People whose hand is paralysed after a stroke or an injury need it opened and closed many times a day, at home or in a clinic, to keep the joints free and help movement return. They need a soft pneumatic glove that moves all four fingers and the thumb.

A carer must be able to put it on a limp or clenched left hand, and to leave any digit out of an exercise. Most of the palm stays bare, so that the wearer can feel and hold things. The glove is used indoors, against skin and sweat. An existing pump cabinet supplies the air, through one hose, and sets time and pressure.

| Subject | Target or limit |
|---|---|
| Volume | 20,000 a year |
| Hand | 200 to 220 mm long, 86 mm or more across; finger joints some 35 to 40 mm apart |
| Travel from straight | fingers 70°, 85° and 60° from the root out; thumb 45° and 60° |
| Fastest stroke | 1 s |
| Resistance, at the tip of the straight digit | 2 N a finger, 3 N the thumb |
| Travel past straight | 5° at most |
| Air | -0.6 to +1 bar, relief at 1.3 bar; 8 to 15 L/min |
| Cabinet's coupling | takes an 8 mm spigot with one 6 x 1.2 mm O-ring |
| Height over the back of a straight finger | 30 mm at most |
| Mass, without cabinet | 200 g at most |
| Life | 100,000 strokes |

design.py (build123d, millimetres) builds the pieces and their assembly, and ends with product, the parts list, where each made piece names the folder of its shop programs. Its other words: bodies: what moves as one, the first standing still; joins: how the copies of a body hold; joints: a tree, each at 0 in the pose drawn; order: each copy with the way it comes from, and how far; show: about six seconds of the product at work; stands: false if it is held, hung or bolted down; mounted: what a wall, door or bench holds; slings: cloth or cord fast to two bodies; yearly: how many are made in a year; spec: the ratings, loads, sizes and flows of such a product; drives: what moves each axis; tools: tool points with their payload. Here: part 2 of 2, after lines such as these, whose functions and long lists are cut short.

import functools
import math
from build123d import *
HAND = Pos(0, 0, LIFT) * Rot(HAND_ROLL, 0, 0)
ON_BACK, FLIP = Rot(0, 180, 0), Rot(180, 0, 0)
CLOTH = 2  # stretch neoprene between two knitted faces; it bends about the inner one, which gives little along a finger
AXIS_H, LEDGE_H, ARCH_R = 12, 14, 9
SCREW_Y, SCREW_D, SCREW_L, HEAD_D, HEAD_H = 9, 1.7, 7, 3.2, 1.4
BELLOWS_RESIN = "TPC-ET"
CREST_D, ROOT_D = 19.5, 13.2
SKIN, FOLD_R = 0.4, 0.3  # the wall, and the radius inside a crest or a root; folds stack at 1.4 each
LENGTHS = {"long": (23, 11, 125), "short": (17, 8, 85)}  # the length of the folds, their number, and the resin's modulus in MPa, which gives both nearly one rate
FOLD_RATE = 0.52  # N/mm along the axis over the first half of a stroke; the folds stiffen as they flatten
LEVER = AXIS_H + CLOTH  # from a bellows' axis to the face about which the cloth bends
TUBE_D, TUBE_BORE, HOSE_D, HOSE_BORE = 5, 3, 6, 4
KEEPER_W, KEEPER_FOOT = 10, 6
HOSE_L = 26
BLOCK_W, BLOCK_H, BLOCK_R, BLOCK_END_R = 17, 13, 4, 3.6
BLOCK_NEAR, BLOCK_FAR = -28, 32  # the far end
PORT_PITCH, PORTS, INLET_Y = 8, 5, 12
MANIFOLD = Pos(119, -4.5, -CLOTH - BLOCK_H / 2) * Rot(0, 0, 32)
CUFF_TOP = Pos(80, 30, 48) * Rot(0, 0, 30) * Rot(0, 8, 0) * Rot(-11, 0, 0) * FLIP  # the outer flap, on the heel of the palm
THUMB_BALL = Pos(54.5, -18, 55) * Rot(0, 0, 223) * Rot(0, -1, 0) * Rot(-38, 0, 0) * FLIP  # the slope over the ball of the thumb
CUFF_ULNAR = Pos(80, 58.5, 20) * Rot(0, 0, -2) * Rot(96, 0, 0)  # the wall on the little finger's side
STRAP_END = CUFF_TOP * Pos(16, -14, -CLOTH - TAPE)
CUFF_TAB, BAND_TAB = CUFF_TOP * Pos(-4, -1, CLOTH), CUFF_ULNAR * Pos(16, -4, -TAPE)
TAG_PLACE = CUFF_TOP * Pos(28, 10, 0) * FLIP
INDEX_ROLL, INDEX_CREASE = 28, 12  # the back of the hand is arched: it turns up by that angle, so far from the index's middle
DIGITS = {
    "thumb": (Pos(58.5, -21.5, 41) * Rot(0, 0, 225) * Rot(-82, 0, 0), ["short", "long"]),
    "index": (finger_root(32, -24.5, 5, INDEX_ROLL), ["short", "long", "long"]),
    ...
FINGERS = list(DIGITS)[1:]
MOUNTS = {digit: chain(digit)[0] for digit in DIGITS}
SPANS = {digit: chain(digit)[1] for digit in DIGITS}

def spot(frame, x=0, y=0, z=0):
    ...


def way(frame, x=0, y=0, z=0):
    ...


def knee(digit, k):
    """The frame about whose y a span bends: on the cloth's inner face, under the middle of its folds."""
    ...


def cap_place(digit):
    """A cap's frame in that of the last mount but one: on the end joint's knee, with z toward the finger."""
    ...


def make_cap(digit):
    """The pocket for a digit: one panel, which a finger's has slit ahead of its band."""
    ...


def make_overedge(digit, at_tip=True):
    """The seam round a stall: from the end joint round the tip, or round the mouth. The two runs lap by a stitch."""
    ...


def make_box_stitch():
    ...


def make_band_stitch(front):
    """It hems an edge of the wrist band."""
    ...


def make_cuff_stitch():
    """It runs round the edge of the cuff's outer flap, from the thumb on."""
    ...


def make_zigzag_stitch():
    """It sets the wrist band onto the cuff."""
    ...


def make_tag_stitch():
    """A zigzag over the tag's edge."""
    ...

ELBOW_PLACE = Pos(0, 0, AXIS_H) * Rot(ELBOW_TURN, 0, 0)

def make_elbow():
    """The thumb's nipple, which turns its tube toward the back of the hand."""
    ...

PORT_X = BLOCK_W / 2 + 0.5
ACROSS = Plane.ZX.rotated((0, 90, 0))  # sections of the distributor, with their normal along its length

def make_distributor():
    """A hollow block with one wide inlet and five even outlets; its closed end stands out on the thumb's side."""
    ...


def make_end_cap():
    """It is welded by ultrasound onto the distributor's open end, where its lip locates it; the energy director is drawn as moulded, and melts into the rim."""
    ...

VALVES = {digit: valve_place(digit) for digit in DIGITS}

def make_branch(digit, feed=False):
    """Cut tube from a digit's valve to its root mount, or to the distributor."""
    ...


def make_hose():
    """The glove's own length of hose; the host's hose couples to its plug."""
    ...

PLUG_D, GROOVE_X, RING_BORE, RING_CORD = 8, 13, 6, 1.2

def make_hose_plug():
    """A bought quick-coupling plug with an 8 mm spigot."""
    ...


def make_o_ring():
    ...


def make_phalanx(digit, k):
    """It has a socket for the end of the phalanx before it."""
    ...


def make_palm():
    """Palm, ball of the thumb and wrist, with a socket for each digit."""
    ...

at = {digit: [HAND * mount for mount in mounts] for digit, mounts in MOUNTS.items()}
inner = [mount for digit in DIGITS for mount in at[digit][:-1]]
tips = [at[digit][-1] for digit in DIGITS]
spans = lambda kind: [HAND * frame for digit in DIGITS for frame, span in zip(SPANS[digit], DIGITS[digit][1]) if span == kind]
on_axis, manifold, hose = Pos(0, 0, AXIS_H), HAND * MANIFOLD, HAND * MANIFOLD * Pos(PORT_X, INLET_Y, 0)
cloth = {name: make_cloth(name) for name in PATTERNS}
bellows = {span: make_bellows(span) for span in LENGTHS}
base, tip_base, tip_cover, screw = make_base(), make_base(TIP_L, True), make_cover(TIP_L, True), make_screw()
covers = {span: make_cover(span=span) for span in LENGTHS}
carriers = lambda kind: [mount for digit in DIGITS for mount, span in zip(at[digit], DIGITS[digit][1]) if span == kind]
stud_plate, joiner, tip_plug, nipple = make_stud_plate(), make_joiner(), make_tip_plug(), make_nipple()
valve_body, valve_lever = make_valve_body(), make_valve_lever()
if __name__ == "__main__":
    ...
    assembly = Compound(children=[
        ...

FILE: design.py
        HAND * STRAP_END * Pos(0, 0, CLOTH) * cloth["hook_patch"],  # Hook patch-1
        *[HAND * place * cloth["hook_tab"] for place in (CUFF_TAB, BAND_TAB)],  # Hook tab
        HAND * TAG_PLACE * cloth["tag"],  # Tag-1
        at["index"][0] * cloth["index_back"],  # Index back-1
        at["middle"][0] * cloth["middle_back"],  # Middle back-1
        at["ring"][0] * cloth["ring_back"],  # Ring back-1
        at["little"][0] * cloth["little_back"],  # Little back-1
        at["thumb"][-2] * cloth["thumb_stall"],  # Thumb stall-1
        at["index"][-2] * cloth["index_stall"],  # Index stall-1
        at["middle"][-2] * cloth["middle_stall"],  # Middle stall-1
        at["ring"][-2] * cloth["ring_stall"],  # Ring stall-1
        at["little"][-2] * cloth["little_stall"],  # Little stall-1
        at["thumb"][-2] * cap_place("thumb") * make_cap("thumb"),  # Thumb cap-1
        at["index"][-2] * cap_place("index") * make_cap("index"),  # Index cap-1
        at["middle"][-2] * cap_place("middle") * make_cap("middle"),  # Middle cap-1
        at["ring"][-2] * cap_place("ring") * make_cap("ring"),  # Ring cap-1
        at["little"][-2] * cap_place("little") * make_cap("little"),  # Little cap-1
        at["thumb"][-2] * make_overedge("thumb"),  # Thumb tip seam-1
        at["thumb"][-2] * make_overedge("thumb", at_tip=False),  # Thumb mouth seam-1
        at["index"][-2] * make_overedge("index"),  # Index tip seam-1
        at["index"][-2] * make_overedge("index", at_tip=False),  # Index mouth seam-1
        at["middle"][-2] * make_overedge("middle"),  # Middle tip seam-1
        at["middle"][-2] * make_overedge("middle", at_tip=False),  # Middle mouth seam-1
        at["ring"][-2] * make_overedge("ring"),  # Ring tip seam-1
        at["ring"][-2] * make_overedge("ring", at_tip=False),  # Ring mouth seam-1
        at["little"][-2] * make_overedge("little"),  # Little tip seam-1
        at["little"][-2] * make_overedge("little", at_tip=False),  # Little mouth seam-1
        HAND * make_box_stitch(),  # Box stitch-1
        HAND * make_band_stitch(True),  # Front hem stitch-1
        HAND * make_band_stitch(False),  # Rear hem stitch-1
        HAND * make_cuff_stitch(),  # Cuff stitch-1
        HAND * THUMB_BALL * make_zigzag_stitch(),  # Zigzag stitch-1
        HAND * TAG_PLACE * make_tag_stitch(),  # Tag stitch-1
        *[mount * stud_plate for mount in inner + tips],  # Stud plate
        *[mount * base for mount in inner],  # Mount base
        *[mount * covers["long"] for mount in carriers("long")],  # Long cover
        *[mount * covers["short"] for mount in carriers("short")],  # Short cover
        *[mount * tip_base for mount in tips],  # Tip base
        *[mount * tip_cover for mount in tips],  # Tip cover
        *[mount * Pos(0, y, LEDGE_H) * screw for mount in inner + tips for y in (-SCREW_Y, SCREW_Y)],  # Screw
        *[frame * bellows["long"] for frame in spans("long")],  # Long straight bellows
        *[frame * bellows["short"] for frame in spans("short")],  # Short straight bellows
        *[mount * on_axis * joiner for digit in DIGITS for mount in at[digit][1:-1]],  # Joiner
        *[mount * on_axis * Rot(0, 0, 180) * tip_plug for mount in tips],  # Tip plug
        *[at[digit][0] * on_axis * nipple for digit in FINGERS],  # Nipple
        at["thumb"][0] * ELBOW_PLACE * make_elbow(),  # Elbow-1
        HAND * make_branch("index"),  # Index tube-1
        HAND * make_branch("middle"),  # Middle tube-1
        HAND * make_branch("ring"),  # Ring tube-1
        HAND * make_branch("little"),  # Little tube-1
        HAND * make_branch("thumb"),  # Thumb tube-1
        *[HAND * VALVES[digit] * valve_body for digit in DIGITS],  # Valve body
        *[HAND * VALVES[digit] * valve_lever for digit in DIGITS],  # Valve lever
        HAND * make_branch("index", feed=True),  # Index feed tube-1
        HAND * make_branch("middle", feed=True),  # Middle feed tube-1
        HAND * make_branch("ring", feed=True),  # Ring feed tube-1
        HAND * make_branch("little", feed=True),  # Little feed tube-1
        HAND * make_branch("thumb", feed=True),  # Thumb feed tube-1
        manifold * make_distributor(),  # Distributor-1
        manifold * ACROSS.offset(BLOCK_FAR).location * make_end_cap(),  # End cap-1
        manifold * Pos(0, BLOCK_FAR - KEEPER_W / 2 - 2, BLOCK_H / 2) * FLIP * cloth["keeper"],  # Keeper-1
        hose * make_hose(),  # Hose-1
        hose * Pos(HOSE_L, 0, 0) * make_hose_plug(),  # Hose plug-1
        hose * Pos(HOSE_L + GROOVE_X, 0, 0) * Rot(0, 90, 0) * make_o_ring(),  # O-ring-1
        HAND * make_palm(),  # Palm-1
        HAND * make_phalanx("index", 0),  # Index first phalanx-1
        HAND * make_phalanx("index", 1),  # Index second phalanx-1
        HAND * make_phalanx("index", 2),  # Index end phalanx-1
        HAND * make_phalanx("middle", 0),  # Middle first phalanx-1
        HAND * make_phalanx("middle", 1),  # Middle second phalanx-1
        HAND * make_phalanx("middle", 2),  # Middle end phalanx-1
        HAND * make_phalanx("ring", 0),  # Ring first phalanx-1
        HAND * make_phalanx("ring", 1),  # Ring second phalanx-1
        HAND * make_phalanx("ring", 2),  # Ring end phalanx-1
        HAND * make_phalanx("little", 0),  # Little first phalanx-1
        HAND * make_phalanx("little", 1),  # Little second phalanx-1
        HAND * make_phalanx("little", 2),  # Little end phalanx-1
        HAND * make_phalanx("thumb", 0),  # Thumb first phalanx-1
        HAND * make_phalanx("thumb", 1),  # Thumb end phalanx-1
    ])


# ---------------------------------------------------------------- the product

BLUE, BLACK, THREAD = "#1f3fd0 fabric", "#17171b fabric", "#3f7fe6 fabric"
WHITE, CREAM = "#f2f1f5 plastic", "#f1e7c8 plastic"
LINKS = {digit: ("first", "end") if digit == "thumb" else ("first", "second", "end") for digit in DIGITS}
JOINTS = {digit: ("base", "end") if digit == "thumb" else ("base", "middle", "end") for digit in DIGITS}
# From straight, in a stroke of one second at the fastest. The wearer's joints and the closed fist end a range; the stops on the covers meet only past straight
FLEXION = {"thumb": (45, 60), "finger": (70, 85, 60)}
WORKING_BAR, RELIEF_BAR = 1, 1.3
MEAN_D = (CREST_D + ROOT_D) / 2 - SKIN
THRUST = 0.1 * math.pi / 4 * MEAN_D ** 2  # N for each bar
# A joint closes hardest from straight, and the folds take up the thrust toward the end of its range. Vented, they draw it back to straight.
CONVERGE = {"index": -4, "middle": 3, "ring": 3, "little": 6}  # the fingers fan out when straight, and close toward the ball of the thumb by such an angle
# The finger's own joints set the axes, however the cloth has turned on it
twist = lambda digit, k: (INDEX_ROLL * (digit == "index") + CONVERGE.get(digit, 0)) * (k < 2)
PAYLOAD = {"thumb": 0.3, "finger": 0.2}


def torque(bar, angle, turned):
    """N m that close a joint at that flexion, less what the folds take. turned: the twist of its mounts."""
    lever = LEVER * math.cos(math.radians(turned))
    return round((THRUST * bar * lever - FOLD_RATE * (lever ** 2 + MEAN_D ** 2 / 8) * math.radians(angle)) / 1000, 3)


made = lambda folder, material, finish, **more: {"folder": folder, "material": material, "finish": finish, **more}
cut = lambda folder, finish: made(folder, "fabric", finish)
thread = lambda colour, finish, grams: {"bought": f"polyester sewing thread, {colour}", "material": "fabric", "finish": finish, "grams": grams}
air_tube = lambda grams: {"bought": "polyurethane tube 5 x 3, natural, cut to length", "material": "TPU", "finish": "#f1e7c8 rubber", "tube": TUBE_D, "grams": grams}
valve = lambda grams: {"bought": "three-way stopcock for 3 mm tube, vents the digit when shut, 4 bar", "material": "acetal (POM)", "finish": CREAM, "grams": grams}
dummy = lambda grams: {"bought": "jointed silicone dummy hand, left", "material": "silicone", "finish": "#dcaaa0 rubber", "prop": True, "grams": grams}

pieces = {
    "Glove body": cut("glove_body", BLACK), "Wrist band": cut("wrist_band", "#26262b fabric"), "Palm strap": cut("palm_strap", BLUE),
    "Hook patch": cut("hook_patch", BLACK), "Hook tab": cut("hook_tab", BLACK), "Tag": cut("tag", "#ecebf2 fabric"), "Keeper": cut("keeper", BLACK),
    **{f"{digit.title()} back": cut(f"{digit}_back", BLACK) for digit in FINGERS},
    **{f"{digit.title()} {panel}": cut(f"{digit}_{panel}", BLUE) for digit in DIGITS for panel in ("stall", "cap")},
    **{f"{digit.title()} {end} seam": thread("light blue", THREAD, 0.2) for digit in DIGITS for end in ("tip", "mouth")},
    "Box stitch": thread("blue", "#1a34b0 fabric", 0.04), **{f"{piece} stitch": thread("black", "#2c2c32 fabric", grams) for piece, grams in (("Front hem", 0.05), ("Rear hem", 0.05), ("Cuff", 0.1), ("Zigzag", 0.03), ("Tag", 0.01))},
    "Mount base": made("mount_base", "ABS", WHITE), **{f"{span.title()} cover": made(f"{span}_cover", "ABS", WHITE) for span in LENGTHS},
    "Tip base": made("tip_base", "ABS", WHITE), "Tip cover": made("tip_cover", "ABS", WHITE),
    "Stud plate": made("stud_plate", "ABS", "black plastic", set=True),
    "Screw": {"bought": f"TAPPING {SCREW_D}x{SCREW_L}", "finish": "blackened steel"},
    **{f"{span.title()} straight bellows": made(f"{span}_straight_bellows", BELLOWS_RESIN, "black plastic", flexible=True) for span in LENGTHS},
    "Joiner": made("joiner", "ABS", WHITE), "Tip plug": made("tip_plug", "ABS", WHITE), "Nipple": made("nipple", "ABS", WHITE), "Elbow": made("elbow", "ABS", "black plastic"),
    **{f"{digit.title()} {length}": air_tube(0.5) for digit in DIGITS for length in ("tube", "feed tube")},
    "Valve body": valve(0.8), "Valve lever": valve(0.6),
    "Distributor": made("distributor", "ABS", CREAM), "End cap": made("end_cap", "ABS", CREAM),
    "Hose": {"bought": "polyurethane tube 6 x 4, cut to length", "material": "TPU", "finish": "black rubber", "tube": HOSE_D, "grams": 0.5},
    "Hose plug": {"bought": "quick-coupling plug, 8 mm spigot, for 4 mm hose, 8 bar", "material": "acetal (POM)", "finish": WHITE, "grams": 1.3},
    "O-ring": {"bought": f"ORING {RING_BORE}x{RING_CORD}"},
    "Palm": dummy(270), **{f"{digit.title()} {link} phalanx": dummy({"first": 10, "second": 5, "end": 2}[link]) for digit in DIGITS for link in LINKS[digit]},
}

counts = {}


def copy_of(piece):
    """The next copy of a piece, counted as the assembly lists them."""
    counts[piece] = counts.get(piece, 0) + 1
    return f"{piece}-{counts[piece]}"


def xyz(vector):
    return [round(v, 3) for v in vector]


def put(copies, frame, x=0, y=0, z=0, travel=20):
    """An assembly step that comes from that side of a frame on the hand."""
    return {"put": copies if isinstance(copies, list) else [copies], "from": xyz(way(HAND * frame, x, y, z)), "travel": travel}


HERE = Location()
mount_of = {(digit, k): [copy_of("Mount base"), copy_of(f"{span.title()} cover"), copy_of("Screw"), copy_of("Screw")] for digit in DIGITS for k, span in enumerate(DIGITS[digit][1])}
mount_of |= {(digit, len(SPANS[digit])): [copy_of("Tip base"), copy_of("Tip cover"), copy_of("Screw"), copy_of("Screw")] for digit in DIGITS}
plate_of = {mount: copy_of("Stud plate") for mount in mount_of}
bodies, joints, drives, tools, flows = {"hand": []}, [], [], [], []
slings = [["Palm strap-1", "hand", "index first"]]
# Hook patch and hook tabs also cling to the cuff's loop face, which is how the glove opens; only their sewn sides are listed
joins = [[a + "-1", b + "-1", "sew"] for a, b in (
    ("Wrist band", "Glove body"), ("Front hem stitch", "Wrist band"), ("Rear hem stitch", "Wrist band"), ("Keeper", "Wrist band"), ("Palm strap", "Glove body"), ("Palm strap", "Index back"),
    ("Hook patch", "Palm strap"), ("Box stitch", "Palm strap"), ("Hook tab", "Glove body"), ("Tag", "Glove body"), ("Cuff stitch", "Glove body"), ("Zigzag stitch", "Glove body"), ("Tag stitch", "Tag"))]
joins += [["Hook tab-2", "Wrist band-1", "sew"], ["End cap-1", "Distributor-1", "weld"], ["Hose-1", "Distributor-1", "press"], ["Hose plug-1", "Hose-1", "press"]]
sew_backs, fit_plates, sew_stalls, stake_bases, lay_chains, close_mounts, fit_valves, fit_tubes = [], [], [], [], [], [], [], []

for digit, (_, layout) in DIGITS.items():
    name, last, frames = digit.title(), len(layout), MOUNTS[digit]
    links = ["hand"] + [f"{digit} {link}" for link in LINKS[digit]]
    backing, cap, *seams = (f"{name} {piece}-1" for piece in ("stall", "cap", "mouth seam", "tip seam"))
    panels = ["Glove body-1", backing] if digit == "thumb" else ["Glove body-1", f"{name} back-1", backing]
    drivers, kind = [copy_of(f"{span.title()} straight bellows") for span in layout], "thumb" if digit == "thumb" else "finger"
    fittings = [copy_of("Elbow" if digit == "thumb" else "Nipple"), *(copy_of("Joiner") for _ in layout[1:]), copy_of("Tip plug")]
    feed, body, lever, branch = f"{name} feed tube-1", copy_of("Valve body"), copy_of("Valve lever"), f"{name} tube-1"

    for k in range(last):
        joint, hinge = f"{digit} {JOINTS[digit][k]}", HAND * knee(digit, k) * Rot(-twist(digit, k), 0, 0)
        full = FLEXION[kind][k]
        rated, peak = (torque(bar, full / 2, twist(digit, k)) for bar in (WORKING_BAR, RELIEF_BAR))  # closing, at mid stroke
        bodies[links[k + 1]] = [f"{name} {LINKS[digit][k]} phalanx-1", drivers[k], fittings[k + 1], plate_of[digit, k + 1], *mount_of[digit, k + 1]]
        joints.append({"name": joint, "type": "hinge", "on": links[k], "moves": links[k + 1], "at": xyz(hinge.position), "axis": xyz(way(hinge, y=1)),
                       "range": [0, full], "flexes": drivers[k]})
        # A digit's bellows share one pressure and the finger decides their angles; each is listed as a drive of its own
        drives.append({"joint": joint, "by": [mount_of[digit, k][0], drivers[k]], "rated": rated, "peak": peak, "speed": full})
        joins += [*([drivers[k], fittings[n], "press"] for n in (k, k + 1)), *([drivers[k], mount_of[digit, n][0], "clamp"] for n in (k, k + 1))]
    # A digit's cloth bends with all its links, and is listed with the first; its seams bend with it
    bodies[links[1]] += [*panels[1:], cap]
    for link, seam in zip(links[-2:], seams):
        bodies[link].append(seam)
    slings += [[panels[1], "hand", links[2]], *([piece, *links[-2:]] for piece in (*panels[2:], cap, *seams))]
    joins += [[*pair, "sew"] for pair in (*zip(panels[1:], panels), (cap, backing), *((seam, layer) for seam in seams for layer in (backing, cap)))]
    joins += [[plate_of[digit, k], mount_of[digit, k][0], "stake"] for k in range(last + 1)]
    joins += [[branch, fittings[0], "press"], [branch, body, "press"], [feed, body, "press"], [feed, "Distributor-1", "press"]]

    bodies[f"{digit} valve plug"] = [lever]
    joints.append({"name": f"{digit} valve", "type": "hinge", "on": "hand", "moves": f"{digit} valve plug", "at": xyz(spot(HAND * VALVES[digit])),
                   "axis": xyz(way(HAND * VALVES[digit], z=1)), "holds_by": [lever, body]})
    tools.append({"on": mount_of[digit, last][0], "at": xyz(spot(HAND * frames[-1])), "payload_kg": PAYLOAD[kind]})
    flows.append({"of": "air", "bar": WORKING_BAR, "in": xyz(spot(HAND * MANIFOLD, PORT_X + HOSE_L + GROOVE_X, INLET_Y)), "out": xyz(spot(HAND * frames[-1], z=AXIS_H)),
                  "open": {f"{digit} valve": 0}, "shut": {f"{digit} valve": 90}, "bore": 1})

    sew_backs += [put(piece, frame, x=1, travel=5) for piece, frame in zip(panels[1:], frames[::2])]
    # The stalls are overedged while only the flat plates are in, 4 or more from the edge; the bases are staked on afterwards, over a finger last
    fit_plates += [put(plate_of[digit, k], frame, z=-1, travel=9) for k, frame in enumerate(frames)]
    stake_bases += [put(mount_of[digit, k][0], frame, z=1, travel=10) for k, frame in enumerate(frames)]
    sew_stalls += [put(cap, frames[-1], z=-1, travel=5), {"put": seams, "in_place": "threaded"}]
    # The bellows are pushed onto their fittings on the bench, and the limp chain is laid in whole
    lay_chains += [*(put(fitting, frame, z=1, travel=12) for fitting, frame in zip(fittings, frames)), {"put": drivers, "in_place": "threaded"}]
    close_mounts += [step for k, frame in enumerate(frames) for step in (put(mount_of[digit, k][1], frame, z=1, travel=12), put(mount_of[digit, k][2:], frame, z=1, travel=12))]
    # Of a line's two tubes the last is bent and pushed onto both tails
    if digit == "thumb":
        thumb_valve = [put(feed, MANIFOLD, x=-1, travel=8), put([body, lever], VALVES[digit], x=1, travel=8)]
    else:
        fit_valves += [put(branch, frames[0], x=-1, travel=8), put([body, lever], VALVES[digit], x=-1, travel=8)]
    fit_tubes.append({"put": [branch if digit == "thumb" else feed], "in_place": "threaded"})

order = [
    {"put": ["Glove body-1"]}, *sew_backs, *fit_plates, *sew_stalls,
    put("Hook tab-1", CUFF_TOP, x=1, travel=60), {"put": ["Wrist band-1"], "in_place": "wound"}, put("Hook tab-2", CUFF_ULNAR, x=1, travel=45), put("Tag-1", HERE, z=1),
    {"put": ["Front hem stitch-1", "Rear hem stitch-1", "Cuff stitch-1", "Zigzag stitch-1", "Tag stitch-1"], "in_place": "threaded"},
    put("Hook patch-1", HERE, z=1), {"put": ["Palm strap-1"], "in_place": "wound"}, {"put": ["Box stitch-1"], "in_place": "threaded"},  # the strap is sewn on and laid round the palm
    *stake_bases, *lay_chains, *close_mounts, *fit_valves,
    {"group": "air distributor", "steps": [{"put": ["Distributor-1"]}, put("End cap-1", MANIFOLD, y=1), *thumb_valve,
                                           put("Hose-1", MANIFOLD, x=1), put("Hose plug-1", MANIFOLD, x=1), put("O-ring-1", MANIFOLD, x=1)]},
    put("@air distributor", HERE, z=-1), put("Keeper-1", HERE, z=-1), *fit_tubes,
    {"put": ["Palm-1", *(f"{digit.title()} {link} phalanx-1" for digit in DIGITS for link in LINKS[digit])], "along": "Glove body-1"},  # the hand slips into the opened glove
]


def pose(**flexion):
    """Joint values for each digit's flexion from straight."""
    return {f"{digit} {joint}": angle for digit, angles in flexion.items() for joint, angle in zip(JOINTS[digit], angles)}


OPEN = pose(thumb=(0, 0), index=(0, 0, 0), middle=(0, 0, 0), ring=(0, 0, 0), little=(0, 0, 0))
GRASP = pose(index=(34, 44, 30), middle=(44, 64, 46), ring=(37, 62, 46), little=(38, 68, 52))
PINCH = pose(thumb=(15, 22), index=(28, 34, 22))
V_SIGN = pose(thumb=(20, 20), ring=(22, 56, 58), little=(24, 54, 58))
# All digits whose valves are open move together; a shut one is vented, and here each is shut while straight
shut = lambda *digits: {f"{digit} valve": 90 * (digit in digits) for digit in DIGITS}
SHOW = [(shut("thumb"), 0.4), (GRASP, 1.2), (OPEN, 1.1), (shut("middle", "ring", "little"), 0.4), (PINCH, 1.1), (OPEN, 1.1), (shut("index", "middle"), 0.4), (V_SIGN, 1.1)]

product = {
    "name": "Pneumatic hand rehabilitation glove",
    "yearly": 20000,
    "pieces": pieces,
    "bodies": bodies,
    "joins": joins,
    "joints": joints,
    "drives": drives,
    "tools": tools,
    "slings": slings,
    # Supply: air at -0.6 to +1 bar from the pump cabinet, whose relief valve opens at 1.3 bar. It comes through the hose plug to the
    # distributor, and through one stopcock and two tubes to each digit's bellows. The glove has no wire, board or sensor; the stop key is on the cabinet.
    "order": order,
    "show": [{"move": move, "seconds": seconds} for move, seconds in SHOW],
    "stands": False,
    "mounted": ["Palm-1"],  # the wearer's arm carries it
    "spec": {"grams": 185, "flows": flows,
             "loads": [{"in": copy, "bar": RELIEF_BAR} for copy in ("Distributor-1", "Long straight bellows-1")]},
}
